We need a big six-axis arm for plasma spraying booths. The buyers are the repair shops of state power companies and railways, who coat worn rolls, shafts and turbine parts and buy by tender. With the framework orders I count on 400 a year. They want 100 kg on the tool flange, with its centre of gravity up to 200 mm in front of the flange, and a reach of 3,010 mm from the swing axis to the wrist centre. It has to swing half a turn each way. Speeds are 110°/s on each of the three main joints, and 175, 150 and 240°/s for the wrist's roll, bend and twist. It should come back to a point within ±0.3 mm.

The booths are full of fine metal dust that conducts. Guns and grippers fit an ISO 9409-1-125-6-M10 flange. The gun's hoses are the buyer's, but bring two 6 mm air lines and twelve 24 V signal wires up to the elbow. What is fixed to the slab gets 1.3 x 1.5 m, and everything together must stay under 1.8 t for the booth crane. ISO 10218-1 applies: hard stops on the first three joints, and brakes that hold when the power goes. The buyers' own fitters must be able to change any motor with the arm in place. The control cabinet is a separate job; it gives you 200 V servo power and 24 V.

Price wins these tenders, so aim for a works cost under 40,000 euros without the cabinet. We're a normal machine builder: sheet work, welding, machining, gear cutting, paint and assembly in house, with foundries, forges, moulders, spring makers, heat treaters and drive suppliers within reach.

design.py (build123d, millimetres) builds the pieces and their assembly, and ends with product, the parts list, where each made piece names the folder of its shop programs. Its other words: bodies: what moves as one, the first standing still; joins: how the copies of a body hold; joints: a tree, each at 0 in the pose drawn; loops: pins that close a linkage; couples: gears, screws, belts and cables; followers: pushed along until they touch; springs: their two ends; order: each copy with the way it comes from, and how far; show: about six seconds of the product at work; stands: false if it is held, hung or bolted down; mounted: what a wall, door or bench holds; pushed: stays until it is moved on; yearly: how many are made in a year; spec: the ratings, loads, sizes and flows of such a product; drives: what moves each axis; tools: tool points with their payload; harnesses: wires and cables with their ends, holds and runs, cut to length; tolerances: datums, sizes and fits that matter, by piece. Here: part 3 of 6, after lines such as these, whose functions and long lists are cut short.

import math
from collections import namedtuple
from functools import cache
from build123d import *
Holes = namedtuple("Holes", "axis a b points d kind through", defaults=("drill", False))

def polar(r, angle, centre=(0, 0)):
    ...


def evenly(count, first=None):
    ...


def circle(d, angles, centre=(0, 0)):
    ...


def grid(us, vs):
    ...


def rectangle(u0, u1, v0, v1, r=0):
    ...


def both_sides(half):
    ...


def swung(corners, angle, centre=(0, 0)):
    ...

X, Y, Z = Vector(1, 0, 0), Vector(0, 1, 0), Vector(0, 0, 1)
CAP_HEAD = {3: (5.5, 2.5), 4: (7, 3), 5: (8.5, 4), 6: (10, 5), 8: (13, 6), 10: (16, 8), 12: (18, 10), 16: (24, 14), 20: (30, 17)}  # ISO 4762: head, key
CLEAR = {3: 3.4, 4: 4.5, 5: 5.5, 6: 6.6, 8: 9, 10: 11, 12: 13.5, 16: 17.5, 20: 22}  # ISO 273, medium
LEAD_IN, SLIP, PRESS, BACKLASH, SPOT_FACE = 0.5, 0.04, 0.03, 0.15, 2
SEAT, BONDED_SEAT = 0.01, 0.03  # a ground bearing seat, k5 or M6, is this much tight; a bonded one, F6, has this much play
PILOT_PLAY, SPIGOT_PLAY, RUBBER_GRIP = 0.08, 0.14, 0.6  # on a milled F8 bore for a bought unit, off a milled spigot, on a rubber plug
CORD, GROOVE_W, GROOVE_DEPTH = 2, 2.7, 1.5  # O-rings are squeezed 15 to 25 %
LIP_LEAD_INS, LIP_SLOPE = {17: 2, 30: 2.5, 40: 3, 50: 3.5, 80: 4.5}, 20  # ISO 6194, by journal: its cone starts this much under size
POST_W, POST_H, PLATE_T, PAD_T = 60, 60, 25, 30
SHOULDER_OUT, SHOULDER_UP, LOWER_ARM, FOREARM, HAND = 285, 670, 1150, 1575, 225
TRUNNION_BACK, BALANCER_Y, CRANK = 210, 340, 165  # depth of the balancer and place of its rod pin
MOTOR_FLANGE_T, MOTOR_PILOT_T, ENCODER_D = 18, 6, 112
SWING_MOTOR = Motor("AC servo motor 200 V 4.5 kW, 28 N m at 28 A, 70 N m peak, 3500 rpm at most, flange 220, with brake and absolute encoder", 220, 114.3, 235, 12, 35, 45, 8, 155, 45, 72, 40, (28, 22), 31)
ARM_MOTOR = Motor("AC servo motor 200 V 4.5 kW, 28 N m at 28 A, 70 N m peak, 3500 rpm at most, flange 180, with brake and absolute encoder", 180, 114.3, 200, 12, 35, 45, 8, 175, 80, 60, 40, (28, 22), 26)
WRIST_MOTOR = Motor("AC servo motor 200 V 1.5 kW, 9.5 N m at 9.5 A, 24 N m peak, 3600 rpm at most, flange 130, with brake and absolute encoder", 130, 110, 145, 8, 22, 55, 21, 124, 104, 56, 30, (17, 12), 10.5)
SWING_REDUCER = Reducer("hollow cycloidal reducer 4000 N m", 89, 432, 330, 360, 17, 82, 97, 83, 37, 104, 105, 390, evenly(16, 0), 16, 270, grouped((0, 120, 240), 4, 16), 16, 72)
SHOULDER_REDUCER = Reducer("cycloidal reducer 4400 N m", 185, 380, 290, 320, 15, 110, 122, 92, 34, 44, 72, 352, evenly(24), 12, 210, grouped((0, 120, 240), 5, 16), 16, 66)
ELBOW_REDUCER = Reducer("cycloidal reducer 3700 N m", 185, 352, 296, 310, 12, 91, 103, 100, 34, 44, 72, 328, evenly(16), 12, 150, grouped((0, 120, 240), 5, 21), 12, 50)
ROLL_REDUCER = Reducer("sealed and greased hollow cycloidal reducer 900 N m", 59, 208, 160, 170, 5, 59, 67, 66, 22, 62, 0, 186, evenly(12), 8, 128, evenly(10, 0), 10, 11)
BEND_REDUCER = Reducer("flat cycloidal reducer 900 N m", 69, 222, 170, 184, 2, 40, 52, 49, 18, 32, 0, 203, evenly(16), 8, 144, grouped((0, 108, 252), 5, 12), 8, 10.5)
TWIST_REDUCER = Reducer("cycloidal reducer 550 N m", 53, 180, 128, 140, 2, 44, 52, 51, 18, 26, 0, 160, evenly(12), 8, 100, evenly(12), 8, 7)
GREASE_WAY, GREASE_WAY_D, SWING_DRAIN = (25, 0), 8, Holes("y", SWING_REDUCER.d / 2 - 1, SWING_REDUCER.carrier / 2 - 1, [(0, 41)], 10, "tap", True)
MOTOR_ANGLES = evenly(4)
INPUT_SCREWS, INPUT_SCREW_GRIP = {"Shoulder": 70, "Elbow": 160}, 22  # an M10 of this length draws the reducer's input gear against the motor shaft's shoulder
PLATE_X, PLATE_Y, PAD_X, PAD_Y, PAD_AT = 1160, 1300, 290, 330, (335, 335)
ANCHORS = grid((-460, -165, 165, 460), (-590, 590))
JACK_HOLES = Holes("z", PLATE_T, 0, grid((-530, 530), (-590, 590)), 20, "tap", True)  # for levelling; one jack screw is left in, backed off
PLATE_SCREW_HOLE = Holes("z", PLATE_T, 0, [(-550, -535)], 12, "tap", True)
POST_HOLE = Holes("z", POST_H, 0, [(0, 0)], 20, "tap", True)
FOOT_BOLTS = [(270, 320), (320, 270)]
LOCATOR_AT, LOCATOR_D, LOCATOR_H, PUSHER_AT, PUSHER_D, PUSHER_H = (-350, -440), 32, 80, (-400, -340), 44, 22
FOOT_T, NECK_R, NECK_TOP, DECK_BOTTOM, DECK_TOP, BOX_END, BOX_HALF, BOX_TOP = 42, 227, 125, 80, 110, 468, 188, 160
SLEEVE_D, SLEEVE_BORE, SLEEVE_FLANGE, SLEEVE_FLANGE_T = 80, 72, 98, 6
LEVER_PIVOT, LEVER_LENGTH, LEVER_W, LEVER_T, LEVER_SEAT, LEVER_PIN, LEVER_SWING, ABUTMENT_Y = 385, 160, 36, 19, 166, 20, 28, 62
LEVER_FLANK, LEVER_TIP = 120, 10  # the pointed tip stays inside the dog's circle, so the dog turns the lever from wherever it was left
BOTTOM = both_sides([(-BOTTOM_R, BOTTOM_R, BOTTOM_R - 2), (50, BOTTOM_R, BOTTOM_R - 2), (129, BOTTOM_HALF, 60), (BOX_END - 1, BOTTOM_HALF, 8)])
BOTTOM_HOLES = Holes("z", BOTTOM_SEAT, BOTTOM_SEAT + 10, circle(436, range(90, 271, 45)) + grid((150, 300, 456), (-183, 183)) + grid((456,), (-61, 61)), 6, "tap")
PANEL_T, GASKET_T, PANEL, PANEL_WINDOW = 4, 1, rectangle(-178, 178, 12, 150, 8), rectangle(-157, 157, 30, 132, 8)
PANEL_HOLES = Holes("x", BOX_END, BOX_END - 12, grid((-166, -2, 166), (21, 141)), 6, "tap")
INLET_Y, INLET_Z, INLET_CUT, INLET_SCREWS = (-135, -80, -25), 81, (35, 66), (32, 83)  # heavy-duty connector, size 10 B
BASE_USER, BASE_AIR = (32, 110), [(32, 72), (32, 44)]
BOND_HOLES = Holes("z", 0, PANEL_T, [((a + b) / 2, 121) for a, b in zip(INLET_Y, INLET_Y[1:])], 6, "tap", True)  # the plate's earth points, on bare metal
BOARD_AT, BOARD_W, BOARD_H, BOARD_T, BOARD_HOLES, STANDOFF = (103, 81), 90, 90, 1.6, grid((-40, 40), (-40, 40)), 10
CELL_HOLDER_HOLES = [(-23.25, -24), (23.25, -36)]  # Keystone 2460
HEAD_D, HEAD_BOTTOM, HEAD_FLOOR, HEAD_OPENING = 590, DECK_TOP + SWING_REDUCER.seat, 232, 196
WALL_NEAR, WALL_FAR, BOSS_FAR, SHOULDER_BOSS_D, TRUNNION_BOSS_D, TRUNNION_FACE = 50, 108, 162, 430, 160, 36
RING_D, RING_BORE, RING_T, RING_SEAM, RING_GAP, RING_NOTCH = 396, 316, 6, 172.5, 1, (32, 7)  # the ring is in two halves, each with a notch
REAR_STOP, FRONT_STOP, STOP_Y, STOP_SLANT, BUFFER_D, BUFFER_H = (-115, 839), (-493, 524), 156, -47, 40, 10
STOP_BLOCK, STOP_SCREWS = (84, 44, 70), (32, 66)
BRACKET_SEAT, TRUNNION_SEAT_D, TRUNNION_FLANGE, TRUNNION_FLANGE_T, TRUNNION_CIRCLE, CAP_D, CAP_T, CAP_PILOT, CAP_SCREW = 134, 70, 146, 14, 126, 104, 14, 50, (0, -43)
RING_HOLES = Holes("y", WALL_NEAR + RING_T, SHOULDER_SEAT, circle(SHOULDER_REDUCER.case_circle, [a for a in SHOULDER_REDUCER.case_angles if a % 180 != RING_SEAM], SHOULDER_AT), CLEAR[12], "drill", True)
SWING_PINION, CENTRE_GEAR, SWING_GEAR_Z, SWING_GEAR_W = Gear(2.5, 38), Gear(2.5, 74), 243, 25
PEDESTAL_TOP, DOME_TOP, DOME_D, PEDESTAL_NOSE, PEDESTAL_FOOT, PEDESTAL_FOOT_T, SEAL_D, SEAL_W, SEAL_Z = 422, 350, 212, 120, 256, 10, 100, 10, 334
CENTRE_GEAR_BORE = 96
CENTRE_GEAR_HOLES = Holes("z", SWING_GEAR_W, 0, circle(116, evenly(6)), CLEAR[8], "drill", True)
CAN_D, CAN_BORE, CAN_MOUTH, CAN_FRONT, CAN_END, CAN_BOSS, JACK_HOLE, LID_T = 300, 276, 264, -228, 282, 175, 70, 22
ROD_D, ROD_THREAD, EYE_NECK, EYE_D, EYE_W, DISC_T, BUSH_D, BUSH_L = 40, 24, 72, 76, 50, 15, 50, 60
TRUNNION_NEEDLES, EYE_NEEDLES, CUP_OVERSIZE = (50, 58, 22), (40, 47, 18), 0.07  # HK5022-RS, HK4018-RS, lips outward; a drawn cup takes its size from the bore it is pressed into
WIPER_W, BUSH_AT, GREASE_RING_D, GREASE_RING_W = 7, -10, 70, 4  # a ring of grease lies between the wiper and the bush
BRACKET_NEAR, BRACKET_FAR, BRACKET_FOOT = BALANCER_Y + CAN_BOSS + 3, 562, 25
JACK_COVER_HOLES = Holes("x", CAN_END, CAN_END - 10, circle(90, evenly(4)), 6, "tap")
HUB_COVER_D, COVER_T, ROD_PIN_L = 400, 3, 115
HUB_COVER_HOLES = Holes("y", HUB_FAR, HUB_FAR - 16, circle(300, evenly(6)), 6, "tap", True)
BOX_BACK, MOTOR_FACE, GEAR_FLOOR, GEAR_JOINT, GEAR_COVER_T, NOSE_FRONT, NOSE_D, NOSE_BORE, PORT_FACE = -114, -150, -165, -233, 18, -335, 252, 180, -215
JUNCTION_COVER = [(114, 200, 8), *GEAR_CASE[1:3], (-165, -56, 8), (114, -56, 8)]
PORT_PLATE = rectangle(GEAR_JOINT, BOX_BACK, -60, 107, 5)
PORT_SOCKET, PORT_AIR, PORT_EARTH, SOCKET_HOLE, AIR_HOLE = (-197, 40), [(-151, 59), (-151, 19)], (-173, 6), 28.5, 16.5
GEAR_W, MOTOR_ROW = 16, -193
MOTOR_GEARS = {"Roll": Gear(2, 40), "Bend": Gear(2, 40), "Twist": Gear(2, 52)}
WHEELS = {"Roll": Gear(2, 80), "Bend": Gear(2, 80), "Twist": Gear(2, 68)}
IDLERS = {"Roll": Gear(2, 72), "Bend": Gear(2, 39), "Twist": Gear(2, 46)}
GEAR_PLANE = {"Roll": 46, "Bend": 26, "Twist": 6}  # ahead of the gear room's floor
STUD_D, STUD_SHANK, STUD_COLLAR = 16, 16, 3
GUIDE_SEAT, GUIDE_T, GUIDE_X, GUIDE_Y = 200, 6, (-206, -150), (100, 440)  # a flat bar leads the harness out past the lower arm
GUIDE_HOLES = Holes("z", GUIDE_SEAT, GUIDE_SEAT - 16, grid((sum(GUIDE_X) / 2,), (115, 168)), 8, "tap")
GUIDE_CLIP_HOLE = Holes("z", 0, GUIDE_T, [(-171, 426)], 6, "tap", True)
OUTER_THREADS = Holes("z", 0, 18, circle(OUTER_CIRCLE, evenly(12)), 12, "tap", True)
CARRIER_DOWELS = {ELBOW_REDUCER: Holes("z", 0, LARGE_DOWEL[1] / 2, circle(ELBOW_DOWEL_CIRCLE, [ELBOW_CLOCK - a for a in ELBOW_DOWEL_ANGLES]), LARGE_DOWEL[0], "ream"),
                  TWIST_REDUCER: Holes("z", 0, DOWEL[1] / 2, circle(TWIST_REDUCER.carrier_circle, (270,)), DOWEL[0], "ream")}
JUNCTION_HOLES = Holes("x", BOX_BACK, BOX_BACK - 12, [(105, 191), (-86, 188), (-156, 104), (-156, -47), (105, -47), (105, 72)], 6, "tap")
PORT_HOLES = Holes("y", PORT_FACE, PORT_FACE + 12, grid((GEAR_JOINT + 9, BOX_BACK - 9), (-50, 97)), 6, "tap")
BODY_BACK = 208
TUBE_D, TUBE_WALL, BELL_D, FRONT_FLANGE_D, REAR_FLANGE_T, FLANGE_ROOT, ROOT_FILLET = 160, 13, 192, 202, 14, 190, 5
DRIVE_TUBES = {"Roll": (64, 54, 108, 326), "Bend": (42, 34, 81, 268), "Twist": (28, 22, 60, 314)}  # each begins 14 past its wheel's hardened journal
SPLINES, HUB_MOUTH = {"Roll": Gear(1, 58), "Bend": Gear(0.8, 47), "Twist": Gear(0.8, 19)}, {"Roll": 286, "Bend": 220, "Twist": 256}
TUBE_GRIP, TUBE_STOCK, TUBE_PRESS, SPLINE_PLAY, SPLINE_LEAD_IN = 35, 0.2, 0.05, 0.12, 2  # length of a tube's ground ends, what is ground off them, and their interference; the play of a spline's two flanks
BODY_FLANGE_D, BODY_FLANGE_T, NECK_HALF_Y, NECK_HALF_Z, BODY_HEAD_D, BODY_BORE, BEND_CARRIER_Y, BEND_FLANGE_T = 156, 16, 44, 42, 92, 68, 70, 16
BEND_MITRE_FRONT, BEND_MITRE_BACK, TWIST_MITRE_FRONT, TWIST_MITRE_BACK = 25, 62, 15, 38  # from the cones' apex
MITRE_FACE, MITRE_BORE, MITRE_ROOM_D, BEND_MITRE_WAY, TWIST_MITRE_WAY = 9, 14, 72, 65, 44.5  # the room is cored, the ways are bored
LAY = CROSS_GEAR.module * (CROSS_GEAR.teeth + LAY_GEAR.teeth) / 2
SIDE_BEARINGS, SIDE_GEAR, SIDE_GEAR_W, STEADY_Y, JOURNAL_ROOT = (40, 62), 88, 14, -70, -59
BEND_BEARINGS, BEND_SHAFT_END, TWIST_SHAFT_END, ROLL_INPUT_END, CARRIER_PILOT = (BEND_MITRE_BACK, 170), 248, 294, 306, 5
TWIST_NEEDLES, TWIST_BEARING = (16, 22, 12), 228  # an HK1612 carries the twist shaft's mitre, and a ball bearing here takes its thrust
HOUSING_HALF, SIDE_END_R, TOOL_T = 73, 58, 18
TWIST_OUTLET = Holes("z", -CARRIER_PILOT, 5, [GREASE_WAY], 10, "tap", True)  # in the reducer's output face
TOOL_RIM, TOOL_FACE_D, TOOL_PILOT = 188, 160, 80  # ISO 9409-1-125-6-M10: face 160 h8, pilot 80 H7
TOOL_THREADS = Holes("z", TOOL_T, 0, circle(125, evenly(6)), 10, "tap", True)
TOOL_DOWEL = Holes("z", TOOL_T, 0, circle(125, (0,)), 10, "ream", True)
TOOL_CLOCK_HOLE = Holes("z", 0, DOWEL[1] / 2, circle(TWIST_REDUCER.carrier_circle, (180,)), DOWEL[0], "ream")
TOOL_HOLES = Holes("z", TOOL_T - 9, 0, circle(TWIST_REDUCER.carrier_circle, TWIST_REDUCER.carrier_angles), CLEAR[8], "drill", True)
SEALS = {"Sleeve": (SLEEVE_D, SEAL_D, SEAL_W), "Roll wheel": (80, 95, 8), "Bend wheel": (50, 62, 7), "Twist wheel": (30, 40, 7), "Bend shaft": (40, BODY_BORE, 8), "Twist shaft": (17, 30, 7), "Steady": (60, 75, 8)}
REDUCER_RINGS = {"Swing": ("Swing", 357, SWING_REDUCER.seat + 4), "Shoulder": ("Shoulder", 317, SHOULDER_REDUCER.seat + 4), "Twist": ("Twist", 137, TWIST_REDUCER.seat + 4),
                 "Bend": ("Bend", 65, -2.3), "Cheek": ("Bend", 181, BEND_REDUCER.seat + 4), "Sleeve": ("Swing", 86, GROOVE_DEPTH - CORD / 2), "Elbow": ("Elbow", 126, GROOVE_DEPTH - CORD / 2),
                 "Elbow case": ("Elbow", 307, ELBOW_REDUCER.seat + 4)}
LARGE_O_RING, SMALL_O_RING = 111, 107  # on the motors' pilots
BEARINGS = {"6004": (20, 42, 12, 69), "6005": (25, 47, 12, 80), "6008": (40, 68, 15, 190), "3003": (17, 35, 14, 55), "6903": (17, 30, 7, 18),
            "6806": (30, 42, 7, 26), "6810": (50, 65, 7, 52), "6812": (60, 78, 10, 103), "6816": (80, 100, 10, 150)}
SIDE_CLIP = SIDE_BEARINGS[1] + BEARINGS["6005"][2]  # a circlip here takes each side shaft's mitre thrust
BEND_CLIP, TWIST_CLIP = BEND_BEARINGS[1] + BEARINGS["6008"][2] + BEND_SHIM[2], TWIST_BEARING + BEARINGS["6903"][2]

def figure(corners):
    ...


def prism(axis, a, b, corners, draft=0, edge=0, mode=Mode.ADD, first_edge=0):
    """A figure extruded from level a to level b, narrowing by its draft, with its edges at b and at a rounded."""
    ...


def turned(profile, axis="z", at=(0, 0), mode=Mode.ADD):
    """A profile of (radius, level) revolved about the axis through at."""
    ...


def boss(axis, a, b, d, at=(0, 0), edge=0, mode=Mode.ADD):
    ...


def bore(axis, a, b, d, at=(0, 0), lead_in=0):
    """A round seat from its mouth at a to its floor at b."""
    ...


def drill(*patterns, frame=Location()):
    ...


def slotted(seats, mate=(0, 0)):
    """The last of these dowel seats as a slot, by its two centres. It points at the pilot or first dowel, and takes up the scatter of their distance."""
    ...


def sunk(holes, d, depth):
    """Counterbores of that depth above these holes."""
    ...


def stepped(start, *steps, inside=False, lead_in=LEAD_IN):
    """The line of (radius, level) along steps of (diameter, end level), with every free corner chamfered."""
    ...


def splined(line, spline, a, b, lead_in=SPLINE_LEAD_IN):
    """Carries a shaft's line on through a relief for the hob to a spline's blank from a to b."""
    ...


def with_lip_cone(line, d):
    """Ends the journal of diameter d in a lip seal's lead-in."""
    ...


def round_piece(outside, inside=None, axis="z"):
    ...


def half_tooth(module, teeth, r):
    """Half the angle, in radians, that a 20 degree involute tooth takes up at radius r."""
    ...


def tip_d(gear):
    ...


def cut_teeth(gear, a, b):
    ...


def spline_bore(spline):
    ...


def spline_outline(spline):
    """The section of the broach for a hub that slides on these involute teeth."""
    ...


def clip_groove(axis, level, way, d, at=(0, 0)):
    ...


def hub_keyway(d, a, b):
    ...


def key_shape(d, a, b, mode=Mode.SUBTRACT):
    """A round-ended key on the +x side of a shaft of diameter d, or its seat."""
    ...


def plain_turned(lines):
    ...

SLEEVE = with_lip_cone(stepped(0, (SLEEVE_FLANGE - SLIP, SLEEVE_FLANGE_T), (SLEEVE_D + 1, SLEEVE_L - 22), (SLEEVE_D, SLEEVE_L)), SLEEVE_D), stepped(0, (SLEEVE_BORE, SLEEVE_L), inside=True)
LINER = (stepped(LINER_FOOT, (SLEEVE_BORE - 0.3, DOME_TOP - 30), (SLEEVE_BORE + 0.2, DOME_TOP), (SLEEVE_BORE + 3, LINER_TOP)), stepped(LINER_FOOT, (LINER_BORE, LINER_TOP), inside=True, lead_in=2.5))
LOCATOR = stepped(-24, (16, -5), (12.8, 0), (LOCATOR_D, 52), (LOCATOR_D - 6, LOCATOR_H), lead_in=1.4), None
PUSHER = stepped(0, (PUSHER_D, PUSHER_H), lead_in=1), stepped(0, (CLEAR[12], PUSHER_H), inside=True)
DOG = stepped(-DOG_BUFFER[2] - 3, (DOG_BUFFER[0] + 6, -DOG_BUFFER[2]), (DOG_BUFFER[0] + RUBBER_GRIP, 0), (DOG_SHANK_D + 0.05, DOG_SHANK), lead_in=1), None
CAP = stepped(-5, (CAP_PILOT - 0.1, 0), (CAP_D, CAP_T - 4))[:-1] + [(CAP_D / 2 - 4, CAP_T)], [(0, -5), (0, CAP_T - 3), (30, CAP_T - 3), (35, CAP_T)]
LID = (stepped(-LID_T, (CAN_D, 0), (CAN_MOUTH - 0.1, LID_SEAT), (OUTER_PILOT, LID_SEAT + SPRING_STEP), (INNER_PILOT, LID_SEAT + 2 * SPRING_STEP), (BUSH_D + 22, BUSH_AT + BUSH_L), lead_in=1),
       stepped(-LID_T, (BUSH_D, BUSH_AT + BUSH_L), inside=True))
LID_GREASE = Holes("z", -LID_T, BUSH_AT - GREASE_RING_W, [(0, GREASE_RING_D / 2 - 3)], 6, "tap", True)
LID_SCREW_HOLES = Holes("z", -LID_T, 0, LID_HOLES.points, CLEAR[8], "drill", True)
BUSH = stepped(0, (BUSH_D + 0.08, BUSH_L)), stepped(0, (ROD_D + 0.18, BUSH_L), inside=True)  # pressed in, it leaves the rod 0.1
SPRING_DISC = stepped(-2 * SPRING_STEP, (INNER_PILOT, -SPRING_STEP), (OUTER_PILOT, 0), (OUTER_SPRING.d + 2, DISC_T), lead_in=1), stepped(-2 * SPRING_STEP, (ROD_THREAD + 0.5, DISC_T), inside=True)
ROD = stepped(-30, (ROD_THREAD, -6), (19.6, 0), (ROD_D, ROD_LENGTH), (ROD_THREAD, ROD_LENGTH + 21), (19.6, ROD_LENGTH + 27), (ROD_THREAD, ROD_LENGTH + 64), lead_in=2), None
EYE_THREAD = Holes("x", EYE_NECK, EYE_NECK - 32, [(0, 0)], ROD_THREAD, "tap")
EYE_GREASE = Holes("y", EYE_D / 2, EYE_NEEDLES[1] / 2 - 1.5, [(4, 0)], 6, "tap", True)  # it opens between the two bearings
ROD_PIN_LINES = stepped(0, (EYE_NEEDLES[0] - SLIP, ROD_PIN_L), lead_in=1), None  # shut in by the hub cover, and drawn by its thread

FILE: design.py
PULLER_THREAD = Holes("z", ROD_PIN_L, ROD_PIN_L - 18, [(0, 0)], 12, "tap")
CAP_THREAD = Holes("z", TRUNNION_FLANGE_T, 0, [CAP_SCREW], 6, "tap", True)
TRUNNION_GREASE = Holes("z", -4, -12, [(0, 0)], 6, "tap", True)  # under the cap; the grease passes down the pin and out through the needles
CAP_HOLE = Holes("z", CAP_T - 7, 0, [CAP_SCREW], CLEAR[6], "drill", True)
TRUNNION_PIN_HOLES = Holes("z", TRUNNION_FLANGE_T - 8, 0, circle(TRUNNION_CIRCLE, evenly(4)), CLEAR[8], "drill", True)
NEAR_PIN_L, FAR_PIN_L = BALANCER_Y - CAN_BOSS - TRUNNION_FACE - 0.2, BRACKET_FAR - BALANCER_Y - CAN_BOSS - 0.2
PINION_FOOT, PINION_TOP = HEAD_FLOOR - BEARINGS["6004"][2], PEDESTAL_TOP - SWING_MOTOR.shoulder
SWING_PINION_LINES = (stepped(PINION_FOOT, (20 + SEAT, HEAD_FLOOR), (26, SWING_GEAR_Z), (tip_d(SWING_PINION), SWING_GEAR_Z + SWING_GEAR_W), (56, PINION_TOP)),
                      [(CLEAR[10] / 2 + LEAD_IN, PINION_FOOT), (CLEAR[10] / 2, PINION_FOOT + LEAD_IN), (CLEAR[10] / 2, PINION_TOP - 48), *stepped(PINION_FOOT, (0, PINION_TOP - 48), (SWING_MOTOR.shaft, PINION_TOP), inside=True)[2:]])
CENTRE_GEAR_LINES = stepped(0, (tip_d(CENTRE_GEAR), SWING_GEAR_W)), stepped(0, (CENTRE_GEAR_BORE, SWING_GEAR_W), inside=True)
CLIP_AT = STUD_COLLAR + BEARINGS["3003"][2]
STUD = stepped(-STUD_SHANK, (STUD_D + 0.05, 0), (22, STUD_COLLAR), (17 + SEAT, CLIP_AT), (16.2, CLIP_AT + 1.1), (17 + SEAT, CLIP_AT + 3)), None  # groove to DIN 471
PINION_L = GEAR_PLANE["Bend"] - GEAR_PLANE["Twist"] + GEAR_W
LONG_PINION_L = GEAR_PLANE["Roll"] - GEAR_PLANE["Twist"] + GEAR_W
PINION_LINES = {axis: (stepped(0, (tip_d(MOTOR_GEARS[axis]), GEAR_W), (40, PINION_L)), stepped(0, (WRIST_MOTOR.shaft, PINION_L), inside=True)) for axis in ("Bend", "Twist")}
LONG_PINION_LINES = stepped(0, (44, LONG_PINION_L - GEAR_W), (tip_d(MOTOR_GEARS["Roll"]), LONG_PINION_L)), stepped(0, (WRIST_MOTOR.shaft, PINION_L), (32, LONG_PINION_L), inside=True)
TUBE_SEATS = {axis: inside + 2 * TUBE_STOCK if axis == "Twist" else d - 2 * TUBE_STOCK for axis, (d, inside, _, _) in DRIVE_TUBES.items()}  # the twist tube sits on spigots, the others in sockets
WHEEL_END, SPLINE_L = {axis: tube[2] + TUBE_GRIP for axis, tube in DRIVE_TUBES.items()}, {axis: tube[3] - HUB_MOUTH[axis] for axis, tube in DRIVE_TUBES.items()}
JOURNALS = {"Twist": (26, 46), "Bend": (46, 67), "Roll": (GEAR_FLOOR - GEAR_JOINT, 94)}  # hardened from end to end, for a bearing and a lip seal
WHEEL_LINES = {
    "Twist": (with_lip_cone(stepped(-12, (20 + SEAT, 0), (26, 6), (tip_d(WHEELS["Twist"]), 22), (33, JOURNALS["Twist"][0]), (30 + SEAT, JOURNALS["Twist"][1]), (30 - LIP_LEAD_INS[30], DRIVE_TUBES["Twist"][2]),
                                    (TUBE_SEATS["Twist"] + TUBE_PRESS, WHEEL_END["Twist"])), 30), None),
    "Bend": (with_lip_cone(stepped(26, (tip_d(WHEELS["Bend"]), 42), (54, JOURNALS["Bend"][0]), (50 + SEAT, JOURNALS["Bend"][1]), (50 - LIP_LEAD_INS[50], WHEEL_END["Bend"])), 50),
             stepped(26, (42 + BONDED_SEAT, 33), (SEALS["Twist wheel"][1], 41), (34, DRIVE_TUBES["Bend"][2]), (TUBE_SEATS["Bend"] - TUBE_PRESS, WHEEL_END["Bend"]), inside=True)),
    "Roll": (with_lip_cone(stepped(46, (tip_d(WHEELS["Roll"]), 62), (85, JOURNALS["Roll"][0]), (80 + SEAT, JOURNALS["Roll"][1]), (80 - LIP_LEAD_INS[80], WHEEL_END["Roll"])), 80),
             stepped(46, (65 + BONDED_SEAT, 53), (SEALS["Bend wheel"][1], 61), (54, DRIVE_TUBES["Roll"][2]), (TUBE_SEATS["Roll"] - TUBE_PRESS, WHEEL_END["Roll"]), inside=True))}
BEND_JOURNAL_END, TWIST_JOURNAL_END = BODY_BACK - 3, BEND_SHAFT_END + 1  # the hardening ends here, short of the splines
NEEDLES_AT, BEND_SPLINE, TWIST_SPLINE = TWIST_MITRE_BACK + 2, (HUB_MOUTH["Bend"] - 3, BEND_SHAFT_END), (HUB_MOUTH["Twist"] + 2, TWIST_SHAFT_END)
BEND_SHAFT = (with_lip_cone(splined(stepped(NEEDLES_AT - 1, (32 + PRESS, BEND_BEARINGS[0]), (40 + SEAT, BEND_BEARINGS[0] + 15), (46, BEND_BEARINGS[1]), (40 + SEAT, BEND_JOURNAL_END)), SPLINES["Bend"], *BEND_SPLINE, 1.4), 40),
              stepped(NEEDLES_AT - 1, (TWIST_NEEDLES[1], NEEDLES_AT + TWIST_NEEDLES[2]), (21, TWIST_BEARING), (30 - SEAT, BEND_SHAFT_END), inside=True))
BEND_SHAFT_KEYS = [(32, 41, 61)]
TWIST_SHAFT = (with_lip_cone(splined(stepped(TWIST_MITRE_FRONT + 0.5, (MITRE_BORE + 2 * SEAT, TWIST_MITRE_BACK), (TWIST_NEEDLES[0] - 0.02, 56), (19, TWIST_BEARING), (17 + SEAT, TWIST_JOURNAL_END), lead_in=0.25),
                                     SPLINES["Twist"], *TWIST_SPLINE), 17), None)
MITRE_KEY = (MITRE_BORE, 17, 37)
SIDE_SHAFT_END, SIDE_HUB = SIDE_GEAR + SIDE_GEAR_W - 0.5, SIDE_GEAR - SIDE_CLIP
SIDE_SHAFT = stepped(TWIST_MITRE_FRONT + 0.5, (MITRE_BORE + 2 * SEAT, TWIST_MITRE_BACK), (25 + SEAT, SIDE_BEARINGS[0] + 12), (30, SIDE_BEARINGS[1]), (25 + SEAT, SIDE_CLIP - 0.5), (20 + SEAT, SIDE_SHAFT_END)), None
SIDE_SHAFT_KEYS = [MITRE_KEY, (20, 75, 100)]
MITRE_THREAD = Holes("z", TWIST_MITRE_FRONT + 0.5, TWIST_MITRE_FRONT + 12.5, [(0, 0)], 5, "tap")
SIDE_GEAR_THREAD = Holes("z", SIDE_SHAFT_END, SIDE_SHAFT_END - 15, [(0, 0)], 8, "tap")
TOOL_FLANGE = stepped(0, (TOOL_RIM, 9), (TOOL_FACE_D, TOOL_T), lead_in=1), stepped(0, (TOOL_PILOT, TOOL_T), inside=True)


def trunnion_lines(length):
    start = -length - TRUNNION_NEEDLES[2] - 0.5
    return (stepped(start, (TRUNNION_NEEDLES[0] - SLIP, -length), (TRUNNION_SEAT_D - SLIP, 0), (TRUNNION_FLANGE, TRUNNION_FLANGE_T), lead_in=1),
            stepped(start, (0, TRUNNION_FLANGE_T - 6), (CAP_PILOT, TRUNNION_FLANGE_T), inside=True))


def idler_lines(axis):
    return stepped(0, (tip_d(IDLERS[axis]), GEAR_W)), stepped(0, (35 - SEAT, 14), (31, GEAR_W), inside=True)


def side_gear_lines(gear):
    return stepped(-SIDE_HUB, (32, 0), (tip_d(gear), SIDE_GEAR_W)), stepped(-SIDE_HUB, (20, SIDE_GEAR_W), inside=True)


def hub_lines(axis):
    """A drive tube's splined hub, from its coned mouth."""
    d, shoulder, r = DRIVE_TUBES[axis][0], SPLINE_L[axis], spline_bore(SPLINES[axis]) / 2
    end, mouth = shoulder + TUBE_GRIP, [(r + SPLINE_LEAD_IN, 0), (r, 2 * SPLINE_LEAD_IN)]
    if axis == "Twist":
        return stepped(0, (d, shoulder), (TUBE_SEATS[axis] + TUBE_PRESS, end)), mouth + stepped(0, (2 * r, end), inside=True)[2:]
    return stepped(0, (round(1.14 * d), end), lead_in=1.5), mouth + stepped(0, (2 * r, shoulder), (TUBE_SEATS[axis] - TUBE_PRESS, end), inside=True)[2:]


def trunnion_way(length):
    return Holes("z", trunnion_lines(length)[0][0][1], TRUNNION_GREASE.b - 2.5, [(0, 0)], 14)


def make_swing_dog():
    return plain_turned(DOG)


def make_cable_sleeve():
    return plain_turned(SLEEVE)


def make_sleeve_liner():
    return plain_turned(LINER)


def make_locator():
    return plain_turned(LOCATOR)


def make_pusher():
    return plain_turned(PUSHER)


def make_rod_bush():
    return plain_turned(BUSH)


def make_spring_disc():
    return plain_turned(SPRING_DISC)


def make_rod():
    return plain_turned(ROD)


def make_idler_stud():
    return plain_turned(STUD)


def make_spring(size):
    with BuildPart() as spring:
        turned(rectangle(size.d / 2 - size.wire, size.d / 2, 0, size.fitted))
    return spring.part


def make_balancer_lid():
    with BuildPart() as lid:
        round_piece(*LID)
        bore("z", BUSH_AT - GREASE_RING_W, BUSH_AT, GREASE_RING_D)
        drill(LID_SCREW_HOLES, LID_GREASE)
    return lid.part


def make_rod_eye():
    with BuildPart() as eye:
        prism("z", -EYE_W / 2, EYE_W / 2, both_sides([(-EYE_D / 2, EYE_D / 2, 36), (14, EYE_D / 2, 30), (EYE_NECK, 24, 2)]))
        bore("z", EYE_W / 2, -EYE_W / 2, EYE_NEEDLES[1], lead_in=LEAD_IN)
        drill(EYE_THREAD, EYE_GREASE)
    return eye.part


def make_rod_pin():
    with BuildPart() as pin:
        round_piece(*ROD_PIN_LINES)
        drill(PULLER_THREAD)
    return pin.part


def make_trunnion_pin(length):
    way = trunnion_way(length)
    with BuildPart() as pin:
        round_piece(*trunnion_lines(length))
        drill(TRUNNION_PIN_HOLES, sunk(TRUNNION_PIN_HOLES, 14, 8), CAP_THREAD, TRUNNION_GREASE, sunk(TRUNNION_GREASE, 18, 12), way)
        turned([(0, way.b), (way.d / 2, way.b), (0, way.b + 0.3 * way.d)], mode=Mode.SUBTRACT)
    return pin.part


def make_trunnion_cap():
    with BuildPart() as cap:
        round_piece(*CAP)
        drill(CAP_HOLE, sunk(CAP_HOLE, 11, 7))
    return cap.part


STOP_BLOCK_HOLES = Holes("z", 0, 28, [(x, 0) for x in STOP_SCREWS], 16, "tap"), Holes("x", 0, 14, [(0, STOP_Y - WALL_FAR)], 8, "tap")


def make_stop_block():
    length, width, height = STOP_BLOCK
    with BuildPart() as block:
        prism("z", 0, height, rectangle(0, length, -width / 2, width / 2))
        drill(*STOP_BLOCK_HOLES)
    return block.part


def gear_piece(lines, gear, start, width, keyway=None, holes=()):
    with BuildPart() as piece:
        round_piece(*lines)
        cut_teeth(gear, start, start + width)
        if keyway:
            hub_keyway(*keyway)
        drill(*holes)
    return piece.part


SWING_KEYWAY, PINION_KEYWAY, SIDE_KEYWAY = (SWING_MOTOR.shaft, PINION_TOP - 40, PINION_TOP), (WRIST_MOTOR.shaft, 0, PINION_L), (20, -SIDE_HUB, SIDE_GEAR_W)
KEYWAY_RELIEF = Holes("z", SWING_KEYWAY[1], SWING_KEYWAY[1] - 6, [(0, 0)], 44, "flat")  # the blind keyway runs out here


def make_swing_pinion():
    return gear_piece(SWING_PINION_LINES, SWING_PINION, SWING_GEAR_Z, SWING_GEAR_W, SWING_KEYWAY, [KEYWAY_RELIEF])


def make_centre_gear():
    return gear_piece(CENTRE_GEAR_LINES, CENTRE_GEAR, 0, SWING_GEAR_W, holes=[CENTRE_GEAR_HOLES])


def make_wrist_pinion(axis):
    return gear_piece(PINION_LINES[axis], MOTOR_GEARS[axis], 0, GEAR_W, PINION_KEYWAY)


def make_roll_pinion():
    return gear_piece(LONG_PINION_LINES, MOTOR_GEARS["Roll"], LONG_PINION_L - GEAR_W, GEAR_W, PINION_KEYWAY)


def make_idler(axis):
    return gear_piece(idler_lines(axis), IDLERS[axis], 0, GEAR_W)


def make_wheel(axis):
    return gear_piece(WHEEL_LINES[axis], WHEELS[axis], GEAR_PLANE[axis], GEAR_W)


def make_side_gear(gear):
    return gear_piece(side_gear_lines(gear), gear, 0, SIDE_GEAR_W, SIDE_KEYWAY)


def tube_length(axis):
    return FOREARM + GEAR_FLOOR - sum(DRIVE_TUBES[axis][2:])


def tube_ends(axis):
    return (0, TUBE_GRIP + 1), (tube_length(axis) - TUBE_GRIP - 1, tube_length(axis))


def make_drive_tube(axis):
    d, inside, _, _ = DRIVE_TUBES[axis]
    with BuildPart() as tube:
        turned(rectangle(inside / 2, d / 2, 0, tube_length(axis)))
        for end in tube_ends(axis):
            turned(rectangle(TUBE_SEATS[axis] / 2, 0 if axis == "Twist" else d, *end), mode=Mode.SUBTRACT)
    return tube.part


def make_tube_hub(axis):
    with BuildPart() as hub:
        round_piece(*hub_lines(axis))
        prism("z", 0, SPLINE_L[axis] + TUBE_GRIP, spline_outline(SPLINES[axis]), mode=Mode.SUBTRACT)
    return hub.part


def keyed_shaft(lines, keys, *threads, spline=None):
    with BuildPart() as shaft:
        round_piece(*lines)
        for key in keys:
            key_shape(*key)
        if spline:
            cut_teeth(*spline)
        drill(*threads)
    return shaft.part


def make_bend_shaft():
    with BuildPart() as shaft:
        add(keyed_shaft(BEND_SHAFT, BEND_SHAFT_KEYS, spline=(SPLINES["Bend"], *BEND_SPLINE)))
        clip_groove("z", TWIST_CLIP, 1, BEARINGS["6903"][1])
    return shaft.part


def make_twist_shaft():
    return keyed_shaft(TWIST_SHAFT, [MITRE_KEY], MITRE_THREAD, spline=(SPLINES["Twist"], *TWIST_SPLINE))


def make_side_shaft():
    return keyed_shaft(SIDE_SHAFT, SIDE_SHAFT_KEYS, MITRE_THREAD, SIDE_GEAR_THREAD)


def make_tool_flange():
    with BuildPart() as flange:
        round_piece(*TOOL_FLANGE)
        drill(TOOL_THREADS, TOOL_DOWEL, slotted(TOOL_CLOCK_HOLE), TOOL_HOLES, sunk(TOOL_HOLES, 14, 9))
    return flange.part


# ======== Plates
def plate(thickness, outline, holes=(), windows=(), drilled=()):
    """A plate on z = 0; its outline is a figure or a diameter, and its holes are (diameter, points)."""
    shape, cutouts = None if isinstance(outline, int) else figure(outline), [figure(window) for window in windows]
    with BuildPart() as piece:
        with BuildSketch():
            add(shape) if shape else Circle(outline / 2)
            for d, points in holes:
                with Locations(*points):
                    Circle(d / 2, mode=Mode.SUBTRACT)
            for cutout in cutouts:
                add(cutout, mode=Mode.SUBTRACT)
        extrude(amount=thickness, dir=Z)
        drill(*drilled)
    return piece.part


def on_pad(point):
    return tuple(abs(p) - middle for p, middle in zip(point, PAD_AT))


PAD_HOLES = Holes("z", PAD_T, 0, [on_pad(p) for p in FOOT_BOLTS], 20, "tap", True)
LOCATING_HOLES = PAD_HOLES._replace(points=[on_pad(LOCATOR_AT)], d=16), PAD_HOLES._replace(points=[on_pad(PUSHER_AT)], d=12)
INLET_HOLES = Holes("z", PANEL_T, 0, [(y + i * INLET_SCREWS[0] / 2, INLET_Z + j * INLET_SCREWS[1] / 2) for y in INLET_Y for i, j in grid((-1, 1), (-1, 1))], 4, "tap", True)
STANDOFF_HOLES = Holes("z", PANEL_T, 0, [(BOARD_AT[0] + u, BOARD_AT[1] + v) for u, v in BOARD_HOLES], 3, "tap", True)


def make_post():
    return plate(POST_H, rectangle(-POST_W / 2, POST_W / 2, -POST_W / 2, POST_W / 2, 4), drilled=[POST_HOLE])


def make_floor_plate():
    return plate(PLATE_T, rectangle(-PLATE_X / 2, PLATE_X / 2, -PLATE_Y / 2, PLATE_Y / 2, 4), [(CLEAR[20], ANCHORS)], drilled=[JACK_HOLES, PLATE_SCREW_HOLE])


def make_pad(*more):
    return plate(PAD_T, rectangle(-PAD_X / 2, PAD_X / 2, -PAD_Y / 2, PAD_Y / 2, 3), drilled=[PAD_HOLES, *more])


def make_locating_pad():
    return make_pad(*LOCATING_HOLES)


def make_stop_lever(thickness=LEVER_T):
    return plate(thickness, both_sides([(-LEVER_LENGTH, LEVER_TIP / 2, 6), (-LEVER_FLANK, LEVER_W / 2, 30), (-34, LEVER_W / 2, 20), (-14, 26, 20), (26, 26, 25)]), [(LEVER_PIN + 0.3, [(0, 0)])])


def make_connector_plate():
    wide, high = INLET_CUT
    return plate(PANEL_T, PANEL, [(CLEAR[6], PANEL_HOLES.points), (SOCKET_HOLE, [BASE_USER]), (AIR_HOLE, BASE_AIR)],
                 [rectangle(y - wide / 2, y + wide / 2, INLET_Z - high / 2, INLET_Z + high / 2, 2) for y in INLET_Y], [INLET_HOLES, STANDOFF_HOLES, BOND_HOLES])


def make_panel_gasket():
    return plate(GASKET_T, PANEL, [(CLEAR[6], PANEL_HOLES.points)], [PANEL_WINDOW])


def make_bottom_cover():
    return plate(COVER_T, BOTTOM, [(CLEAR[6], BOTTOM_HOLES.points)])


def make_bolt_ring():
    """The upper half."""
    notch_d, notch_depth = RING_NOTCH
    with BuildPart() as ring:
        with BuildSketch():
            Circle(RING_D / 2)
            Circle(RING_BORE / 2, mode=Mode.SUBTRACT)
            with Locations(*[(x + SHOULDER_OUT, z - SHOULDER_UP) for x, z in RING_HOLES.points]):
                Circle(RING_HOLES.d / 2, mode=Mode.SUBTRACT)
            with Locations((0, (RING_D + notch_d) / 2 - notch_depth)):
                Circle(notch_d / 2, mode=Mode.SUBTRACT)
        extrude(amount=RING_T)
        prism("z", 0, RING_T, swung(rectangle(-RING_D, RING_D, -RING_GAP / 2, RING_D), RING_SEAM), mode=Mode.SUBTRACT)
    return ring.part


def make_harness_guide():
    return plate(GUIDE_T, rectangle(*GUIDE_X, *GUIDE_Y, 12), [(CLEAR[8], GUIDE_HOLES.points)], drilled=[GUIDE_CLIP_HOLE])


def make_hub_cover():
    return plate(COVER_T, HUB_COVER_D, [(CLEAR[6], HUB_COVER_HOLES.points)])


def make_jack_cover():
    return plate(COVER_T, 106, [(CLEAR[6], JACK_COVER_HOLES.points)])


def make_junction_cover():
    return plate(COVER_T, JUNCTION_COVER, [(CLEAR[6], JUNCTION_HOLES.points)])


def make_port_plate():
    return plate(COVER_T, PORT_PLATE, [(CLEAR[6], [*PORT_HOLES.points, PORT_EARTH]), (SOCKET_HOLE, [PORT_SOCKET]), (AIR_HOLE, PORT_AIR)])


def make_encoder_board():
    return plate(BOARD_T, rectangle(-BOARD_W / 2, BOARD_W / 2, -BOARD_H / 2, BOARD_H / 2), [(3.2, BOARD_HOLES), (2.64, CELL_HOLDER_HOLES)])


# ======== Bought motors: the flange's face lies on z = 0, the shaft points to -z and the sockets to +x
SOCKET_THREAD, MOTOR_BEARING_W = 14, 10


def socket_mouth(motor, d):
    """Where the power or the encoder plug meets its socket, and the way out; a wrist motor's sockets are angled toward its flange."""
    power = d == motor.sockets[0]
    level = motor.stator - 28 if power else motor.stator + motor.brake + motor.encoder / 2
    if motor is WRIST_MOTOR:
        return Vector(motor.flange / 2 + (18 if power else 10), -12 if power else 16, level - d / 2 - SOCKET_THREAD - 4), -Z
    return Vector(motor.flange / 2 + (18 if power else -4), 0, level), X


def add_socket(motor, d, foot):
    mouth, out = socket_mouth(motor, d)
    add(Solid.make_cylinder(d / 2, SOCKET_THREAD + 2, Plane(mouth, z_dir=-out)))
    half, root = d / 2 + 4, mouth - out * (SOCKET_THREAD + d / 2 + 4)
    prism("x", foot, root.X + half, rectangle(root.Y - half, root.Y + half, root.Z - half, root.Z + half, 3), edge=1)


def motor_bearing_size(motor):
    return motor.journal + 0.06, 1.8 * motor.journal, MOTOR_BEARING_W


def notched(motor, half):
    """A square with its corners left free for the flange screws."""
    flat = motor.circle / 2 * math.cos(math.radians(45)) - CAP_HEAD[motor.screw][0] / 2 - 4
    quarter = [(half, flat - 4, 3), (flat + 5, flat, 0), (flat, flat + 5, 0), (flat - 4, half, 3)]
    return [(u * c - v * s, u * s + v * c, r) for c, s in ((1, 0), (0, 1), (-1, 0), (0, -1)) for u, v, r in quarter], flat


def cut_fins(half, flat, a, b, sides=(90, 180, 270)):
    count = int((flat - 8) // 9)
    grooves = [Solid.make_box(8, 5, b - a, Plane((half - 6, 9 * k - 2.5, a))) for k in range(-count, count + 1)]
    add([groove.rotate(Axis.Z, side) for groove in grooves for side in sides], mode=Mode.SUBTRACT)


@cache
def make_motor_housing(motor):
    half = motor.flange / 2
    outline, flat = notched(motor, half - 1)
    with BuildPart() as housing:
        prism("z", 0, MOTOR_FLANGE_T, rectangle(-half, half, -half, half, half / 4 - 3))
        prism("z", MOTOR_FLANGE_T, motor.stator, outline)
        if motor is not SWING_MOTOR:
            cut_fins(half, flat, MOTOR_FLANGE_T + 2, motor.stator)
        round_piece(stepped(-MOTOR_PILOT_T, (motor.pilot - SLIP, -4.2), (SMALL_O_RING if motor is WRIST_MOTOR else LARGE_O_RING, -1.5), (motor.pilot - SLIP, 1), lead_in=0.3))
        add_socket(motor, motor.sockets[0], half - 4)
        bore("z", MOTOR_FLANGE_T + 4, motor.stator, 0.72 * motor.flange)
        bore("z", -MOTOR_PILOT_T, motor.stator, motor.journal + 0.06)
        bore("z", MOTOR_FLANGE_T + 4, MOTOR_FLANGE_T + 4 - MOTOR_BEARING_W, motor_bearing_size(motor)[1])
        drill(Holes("z", 0, MOTOR_FLANGE_T, circle(motor.circle, MOTOR_ANGLES), CLEAR[motor.screw]))
    return housing.part


@cache
def make_motor_winding(motor):
    with BuildPart() as winding:
        turned(rectangle(0.21 * motor.flange + 0.6, 0.36 * motor.flange, MOTOR_FLANGE_T + 4, motor.stator - 3, 4))
    return winding.part


def shaft_thread(motor):
    return Holes("z", -motor.shaft_length, 25 - motor.shaft_length, [(0, 0)], 10 if motor.shaft > 30 else 8, "tap")


@cache
def make_motor_rotor(motor):
    brake, encoder = motor.stator + 12, motor.stator + motor.brake + 14
    with BuildPart() as rotor:
        round_piece(stepped(-motor.shaft_length, (motor.shaft - 0.02, -motor.shoulder), (motor.journal, MOTOR_FLANGE_T + 4.2), (0.42 * motor.flange, motor.stator - 0.2),
                            (motor.journal, brake), (0.55 * motor.flange, brake + 5), (25, encoder), (60, encoder + 2), (12, encoder + 10)))
        key_shape(motor.shaft, 3 - motor.shaft_length, -motor.shoulder - 3, Mode.ADD)
        drill(shaft_thread(motor))
    return rotor.part

@cache
def make_motor_brake(motor):
    half, a, b = motor.flange / 2, motor.stator, motor.stator + motor.brake
    outline, flat = notched(motor, half - 1)
    with BuildPart() as brake:
        if motor is ARM_MOTOR:
            prism("z", a, a + 22, outline, edge=2)
            boss("z", a, b, motor.flange - 24, edge=12)
            add([Solid.make_box(30, 5, b - a, Plane((half - 26, -2.5, a + 26))).rotate(Axis.Z, angle) for angle in evenly(40)], mode=Mode.SUBTRACT)
        else:
            prism("z", a, b, outline, edge=2)
            cut_fins(half, flat, a + 3, min(a + 36, b))
            cut_fins(half, flat, max(b - 34, a + 36), b)
        bore("z", a, b, 25.06)
        bore("z", a, a + 12, motor_bearing_size(motor)[1])
        bore("z", a + 11.7, a + 17.3, 0.58 * motor.flange)
    return brake.part


@cache
def make_motor_encoder(motor):
    a, side = motor.stator + motor.brake, max(motor.flange / 2 - 21, ENCODER_D / 2 + 6)
    with BuildPart() as encoder:
        boss("z", a, a + motor.encoder, ENCODER_D, edge=4)
        add([Solid.make_box(12, 3, motor.encoder, Plane((ENCODER_D / 2 - 7, -1.5, a + 14))).rotate(Axis.Z, angle) for angle in evenly(30)[4:-4]], mode=Mode.SUBTRACT)
        prism("z", a + 2, a + motor.encoder + 1, rectangle(5, side, -26, 26, 5), edge=2)
        add_socket(motor, motor.sockets[1], side - 4)
        bore("z", a, a + 36, 84)
    return encoder.part


def plug_exit(d):
    return Vector(0, 0, d + 14) if d in WRIST_MOTOR.sockets else Vector(d + 22, 0, 62 if d == ARM_MOTOR.sockets[0] else d + 2)


@cache
def make_straight_plug(d):
    with BuildPart() as plug:
        round_piece(stepped(-SOCKET_THREAD, (d + 5, 2), (d + 2, d + 4), (d - 2, plug_exit(d).Z), lead_in=0.8))
        bore("z", -SOCKET_THREAD, 0, d)
    return plug.part


@cache
def make_elbow_plug(d):
    """A round plug with coupling nut, on a socket's mouth at z = 0; its cable leaves toward +x."""
    r, bend, end = d / 2 + 1, d - 6, plug_exit(d)
    with BuildPart() as plug:
        round_piece(stepped(-SOCKET_THREAD, (d + 9, 4), (2 * r, end.Z - bend), lead_in=1)[:-2] + [(r, end.Z - bend)])
        bore("z", -SOCKET_THREAD, 0, d)
        with BuildSketch(Plane.XY.offset(end.Z - bend)):
            Circle(r - 0.5)
        revolve(axis=Axis((bend, 0, end.Z - bend), Y), revolution_arc=90)
        turned([(0, bend), (r, bend), (r, bend + 8), (r + 2, bend + 8), (r + 2, bend + 17), (r - 3, bend + 19), (r - 4, end.X), (0, end.X)], "x", (0, end.Z))
    return plug.part


# ======== Bought cycloidal reducers: the output face lies on z = 0 and the case's seat looks to +z
def case_holes(reducer):
    points = circle(reducer.case_circle, reducer.case_angles)
    if reducer.crank:
        return Holes("z", reducer.seat, reducer.seat - 30, points, reducer.case_screw, "tap")
    return Holes("z", reducer.gap + (0 if reducer is BEND_REDUCER else 9), reducer.seat, points, CLEAR[reducer.case_screw])


def carrier_holes(reducer):
    return Holes("z", 0, 2 * reducer.carrier_screw - 1, circle(reducer.carrier_circle, reducer.carrier_angles), reducer.carrier_screw, "tap", True)


def disc_zone(reducer):
    return reducer.plate, reducer.body - main_bearing_size(reducer)[2] - 2


def posts(reducer):
    """Diameter and places of what ties the carrier's two plates together through the discs."""
    if reducer.crank:
        return 46, circle(reducer.carrier - 68, evenly(3, 0))
    return 11, circle(reducer.carrier - 36, evenly(8, 0))


def main_bearing_size(reducer):
    return reducer.carrier / 2 - (10 if reducer.crank else 6), reducer.carrier / 2 + 2, 14 if reducer.crank else 9


def crank_places(reducer):
    return circle(2 * reducer.crank, evenly(3)) if reducer.crank else []


def spigot_groove(name):
    _, d, level = REDUCER_RINGS[name]
    turned(rectangle(d / 2, d / 2 + CORD, level - GROOVE_W / 2, level + GROOVE_W / 2), mode=Mode.SUBTRACT)


def face_groove(name):
    middle = (REDUCER_RINGS[name][1] + CORD) / 2
    turned(rectangle(middle - GROOVE_W / 2, middle + GROOVE_W / 2, 0, GROOVE_DEPTH), mode=Mode.SUBTRACT)


def make_reducer_case(reducer):
    (a, b), (_, outer, _), holes = disc_zone(reducer), main_bearing_size(reducer), case_holes(reducer)
    step = FRONT_FLANGE_D if reducer is ROLL_REDUCER else reducer.d - 3
    with BuildPart() as case:
        round_piece(stepped(reducer.gap, (reducer.d, reducer.seat - 19), (step, reducer.seat), (reducer.spigot - SLIP, reducer.length), lead_in=1),
                    stepped(reducer.gap, (2 * outer, a), (2 * outer - 5, b), (2 * outer, reducer.length), inside=True))
        drill(holes)
        if ring := {SWING_REDUCER: "Swing", SHOULDER_REDUCER: "Shoulder", ELBOW_REDUCER: "Elbow case", BEND_REDUCER: "Cheek", TWIST_REDUCER: "Twist"}.get(reducer):
            spigot_groove(ring)
        if reducer is BEND_REDUCER:  # end plate, with ways for the grease
            boss("z", reducer.body + 0.2, reducer.length, 2 * outer + 2)
            drill(Holes("z", reducer.length, reducer.body, circle(2 * GREASE_WAY[0], evenly(6, 0)), 2 * GREASE_WAY_D))
        if reducer is ROLL_REDUCER:  # its maker's filling plug
            drill(*(Holes("x", reducer.d / 2, reducer.d / 2 - depth, [(0, 23)], d, "flat") for d, depth in ((12, 1), (5, 4))), frame=Rot(Z=222))
        if reducer in (ROLL_REDUCER, TWIST_REDUCER):
            drill(sunk(holes, 14, 9))
        if reducer is SWING_REDUCER:
            prism("y", 5 - reducer.d / 2, -reducer.d / 2 - 3, rectangle(-16, 16, 34, 60, 3))  # carries the zero mark
            drill(SWING_DRAIN, sunk(SWING_DRAIN, 16, 1))
            add([Solid.make_box(20, 40, 30, Plane((reducer.d / 2 - 9, -20, reducer.seat - 30))).rotate(Axis.Z, angle) for angle in evenly(16)], mode=Mode.SUBTRACT)
    return case.part


def make_reducer_carrier(reducer):
    (a, b), (inner, _, width), (post_d, places) = disc_zone(reducer), main_bearing_size(reducer), posts(reducer)
    with BuildPart() as carrier:
        round_piece(stepped(0, (reducer.carrier - SLIP, a - width), (2 * inner, a)))
        boss("z", b, reducer.body, 2 * inner)
        for place in places:
            boss("z", a - 1, b + 1, post_d, place)
        if not reducer.crank:
            round_piece(stepped(-CARRIER_PILOT, ((TOOL_PILOT if reducer is TWIST_REDUCER else BODY_BORE) - SLIP, 1)))
        if reducer is ELBOW_REDUCER:
            drill(OUTER_THREADS)
            face_groove("Elbow")
        if reducer is SWING_REDUCER:
            bore("z", 0, 8, SLEEVE_D + 1.2)
            face_groove("Sleeve")
        if reducer is BEND_REDUCER:
            spigot_groove("Bend")
        bore("z", reducer.body + 1, 8 if reducer in (SWING_REDUCER, SHOULDER_REDUCER, TWIST_REDUCER) else -CARRIER_PILOT, reducer.bore)
        for place in crank_places(reducer):
            bore("z", reducer.body, 10, 30, place)
        if reducer in (BEND_REDUCER, TWIST_REDUCER):
            bore("z", -CARRIER_PILOT, reducer.body, GREASE_WAY_D, GREASE_WAY)
        if reducer is TWIST_REDUCER:
            drill(TWIST_OUTLET)
        if reducer in CARRIER_DOWELS:
            drill(CARRIER_DOWELS[reducer])
        drill(carrier_holes(reducer))
    return carrier.part


@cache
def make_reducer_disc(reducer):
    (a, b), (post_d, places) = disc_zone(reducer), posts(reducer)
    holes = [(reducer.bore + 6, [(0, 0)]), (post_d + 6, places)] + [(44, crank_places(reducer))] * bool(reducer.crank) + [(GREASE_WAY_D, [GREASE_WAY])] * (reducer in (BEND_REDUCER, TWIST_REDUCER))
    return plate((b - a - 1) / 2, reducer.carrier - 3, holes)


@cache
def make_reducer_crank(reducer):
    a, b = disc_zone(reducer)
    gear_d = 2 * reducer.crank - (102 if reducer is SWING_REDUCER else 28)
    with BuildPart() as crank:
        round_piece(stepped(10, (30, a), (44, b), (30, reducer.body + 1), (gear_d, reducer.body + 12)))
    return crank.part


@cache
def make_main_bearing(reducer):
    inner, outer, width = main_bearing_size(reducer)
    with BuildPart() as bearing:
        turned(rectangle(inner + 0.03, outer, 0.03, width, 1))
    return bearing.part


def make_reducer_seal(reducer):
    with BuildPart() as seal:
        turned(rectangle(reducer.carrier / 2, reducer.carrier / 2 + 2, reducer.gap + 1, reducer.gap + 5, 0.6))
    return seal.part


GEAR_FLANGE = SWING_GEAR_Z - DECK_TOP
INPUT_THREADS = {SWING_REDUCER: CENTRE_GEAR_HOLES._replace(a=GEAR_FLANGE, b=GEAR_FLANGE - 16, d=8, kind="tap"),
                 TWIST_REDUCER: Holes("z", HAND - TOOL_T - LAY - MITRE_THREAD.a, HAND - TOOL_T - LAY - MITRE_THREAD.b, [(0, 0)], 5, "tap")}


def input_gear_end(screw):
    return ARM_MOTOR.shaft_length + screw - INPUT_SCREW_GRIP


def make_input_gear(screw):
    """From the motor's flange. It rides on the motor's shaft alone, clear of the carrier."""
    mouth, floor, end = ARM_MOTOR.shoulder, ARM_MOTOR.shaft_length + 1, input_gear_end(screw)
    with BuildPart() as gear:
        round_piece(stepped(mouth, (54, floor + 10), (26, end)), stepped(mouth, (ARM_MOTOR.shaft, floor), (CLEAR[10], end), inside=True))
        hub_keyway(ARM_MOTOR.shaft, mouth, floor)
    return gear.part


def make_reducer_input(reducer):
    a, b = disc_zone(reducer)
    eccentrics = (reducer.bore - 0.06, a + 0.1), (reducer.bore + 5.9, b - 0.1)
    with BuildPart() as shaft:
        if reducer is SWING_REDUCER:
            round_piece(stepped(8.2, (103.94, reducer.body), (100, GEAR_FLANGE - 16), (132, GEAR_FLANGE), (CENTRE_GEAR_BORE - SLIP, GEAR_FLANGE + 12)), stepped(8.2, (SLEEVE_D + 4, GEAR_FLANGE + 12), inside=True))
        elif reducer is ROLL_REDUCER:
            start, end = HUB_MOUTH["Roll"] - BODY_BACK - 2, ROLL_INPUT_END - BODY_BACK
            round_piece(splined(stepped(4, *eccentrics, (reducer.bore - 0.06, reducer.body + 0.2)), SPLINES["Roll"], start, end), stepped(4, (50, end), inside=True, lead_in=1.5))
            cut_teeth(SPLINES["Roll"], start, end)
        elif reducer is BEND_REDUCER:
            back = BEND_MITRE_BACK - BEND_CARRIER_Y
            round_piece(stepped(back - 32, (32 + PRESS, back), (40, -CARRIER_PILOT - 0.2), *eccentrics, (reducer.bore - 0.06, reducer.body)))
            key_shape(32, back - 28, back - 3, Mode.ADD)
        else:
            back = HAND - TOOL_T - LAY - TWIST_MITRE_BACK
            round_piece(stepped(8.2, *eccentrics, (reducer.bore - 0.06, back), (MITRE_BORE + 2 * SEAT, INPUT_THREADS[reducer].a)))
            key_shape(MITRE_BORE, back + 1, back + 21, Mode.ADD)
        if reducer in INPUT_THREADS:
            drill(INPUT_THREADS[reducer])
    return shaft.part


# ======== Other bought parts
@cache
def make_mitre(gear, front, back, bore_d, hub_d):
    """A straight mitre gear about z, with the apex of its cones at the origin."""
    m, r = gear.module, gear.module * gear.teeth / 2
    cone, face = r * math.sqrt(2), MITRE_FACE
    rise = [math.tan(math.pi / 4 + math.atan(h * m / cone)) for h in (-1.2, -0.4, 0.3, 1)]
    half = [math.degrees(half_tooth(m, gear.teeth * math.sqrt(2), cone + h * m)) * math.sqrt(2) for h in (-1.2, -0.4, 0.3, 1)]
    flank = list(zip(rise, half))
    outline = [polar(t, tooth + side * w) for tooth in evenly(gear.teeth, 0) for side in (-1, 1) for t, w in flank[::-side]]
    toe, heel = (cone - face) * math.sqrt(2), 2 * r
    with BuildPart() as mitre:
        loft([Face(Wire.make_polygon([(u * z, v * z, z) for u, v in outline])) for z in (toe / 2 - m, r + 2 * m)], ruled=True)
        turned([(0, front), (toe - front, front), (toe / 2 + 0.9 * m, toe / 2 - 0.9 * m), (r + 1.2 * m, r - 1.2 * m), (heel - r - 1.6 * m, r + 1.6 * m), (0, r + 1.6 * m)], mode=Mode.INTERSECT)
        round_piece(stepped(r + m, (hub_d, back - 1), (bore_d + 10, back), lead_in=0.3))
        bore("z", 0, back, bore_d)
        hub_keyway(bore_d, 0, back)
    return mitre.part


def ball_race(size):
    """Radius of the balls' circle and of a ball, and the level of each row."""
    d, outside, width, _ = BEARINGS[size]
    return (d + outside) / 4, 0.14 * (outside - d), [width * row for row in ((0.27, 0.73) if size.startswith("3") else (0.5,))]


@cache
def make_bearing_ring(size, inner):
    (d, outside, width, _), (pitch, ball, levels) = BEARINGS[size], ball_race(size)
    with BuildPart() as ring:
        turned(rectangle(d / 2, pitch - 0.6 * ball, 0, width) if inner else rectangle(pitch + 0.6 * ball, outside / 2, 0, width))
        with Locations(*((0, 0, level) for level in levels)):
            Torus(pitch, ball + 0.01, mode=Mode.SUBTRACT)
    return ring.part


@cache
def make_ball_row(size):
    pitch, ball, _ = ball_race(size)
    with BuildPart() as row:
        turned(rectangle(pitch - 0.35 * ball, pitch + 0.35 * ball, -0.25 * ball, 0.25 * ball))
        with PolarLocations(pitch, int(1.8 * pitch / ball)):
            Sphere(ball)
    return row.part


@cache
def make_ring(d, outside, width, oversize=0):
    with BuildPart() as ring:
        turned(rectangle(d / 2, (outside + oversize) / 2, 0, width))
    return ring.part


@cache
def make_o_ring(d):
    with BuildPart() as ring:
        Torus((d + CORD) / 2, CORD / 2)
    return ring.part


def make_shaft_seal(d, outside, width):
    """Its lip looks toward +z."""
    r, h = (d - RUBBER_GRIP) / 2, (outside + 0.3 - d + RUBBER_GRIP) / 2
    section = [(0.93, 0), (1, 0.1), (1, 0.9), (0.93, 1), (0.74, 1), (0.72, 0.28), (0.3, 0.28), (0.36, 0.88), (0.23, 0.95), (0, 0.72), (0.22, 0)]
    with BuildPart() as seal:
        turned([(r + a * h, b * width) for a, b in section])
    return seal.part


def hexagon(across_flats):
    return circle(across_flats / math.cos(math.radians(30)), evenly(6))
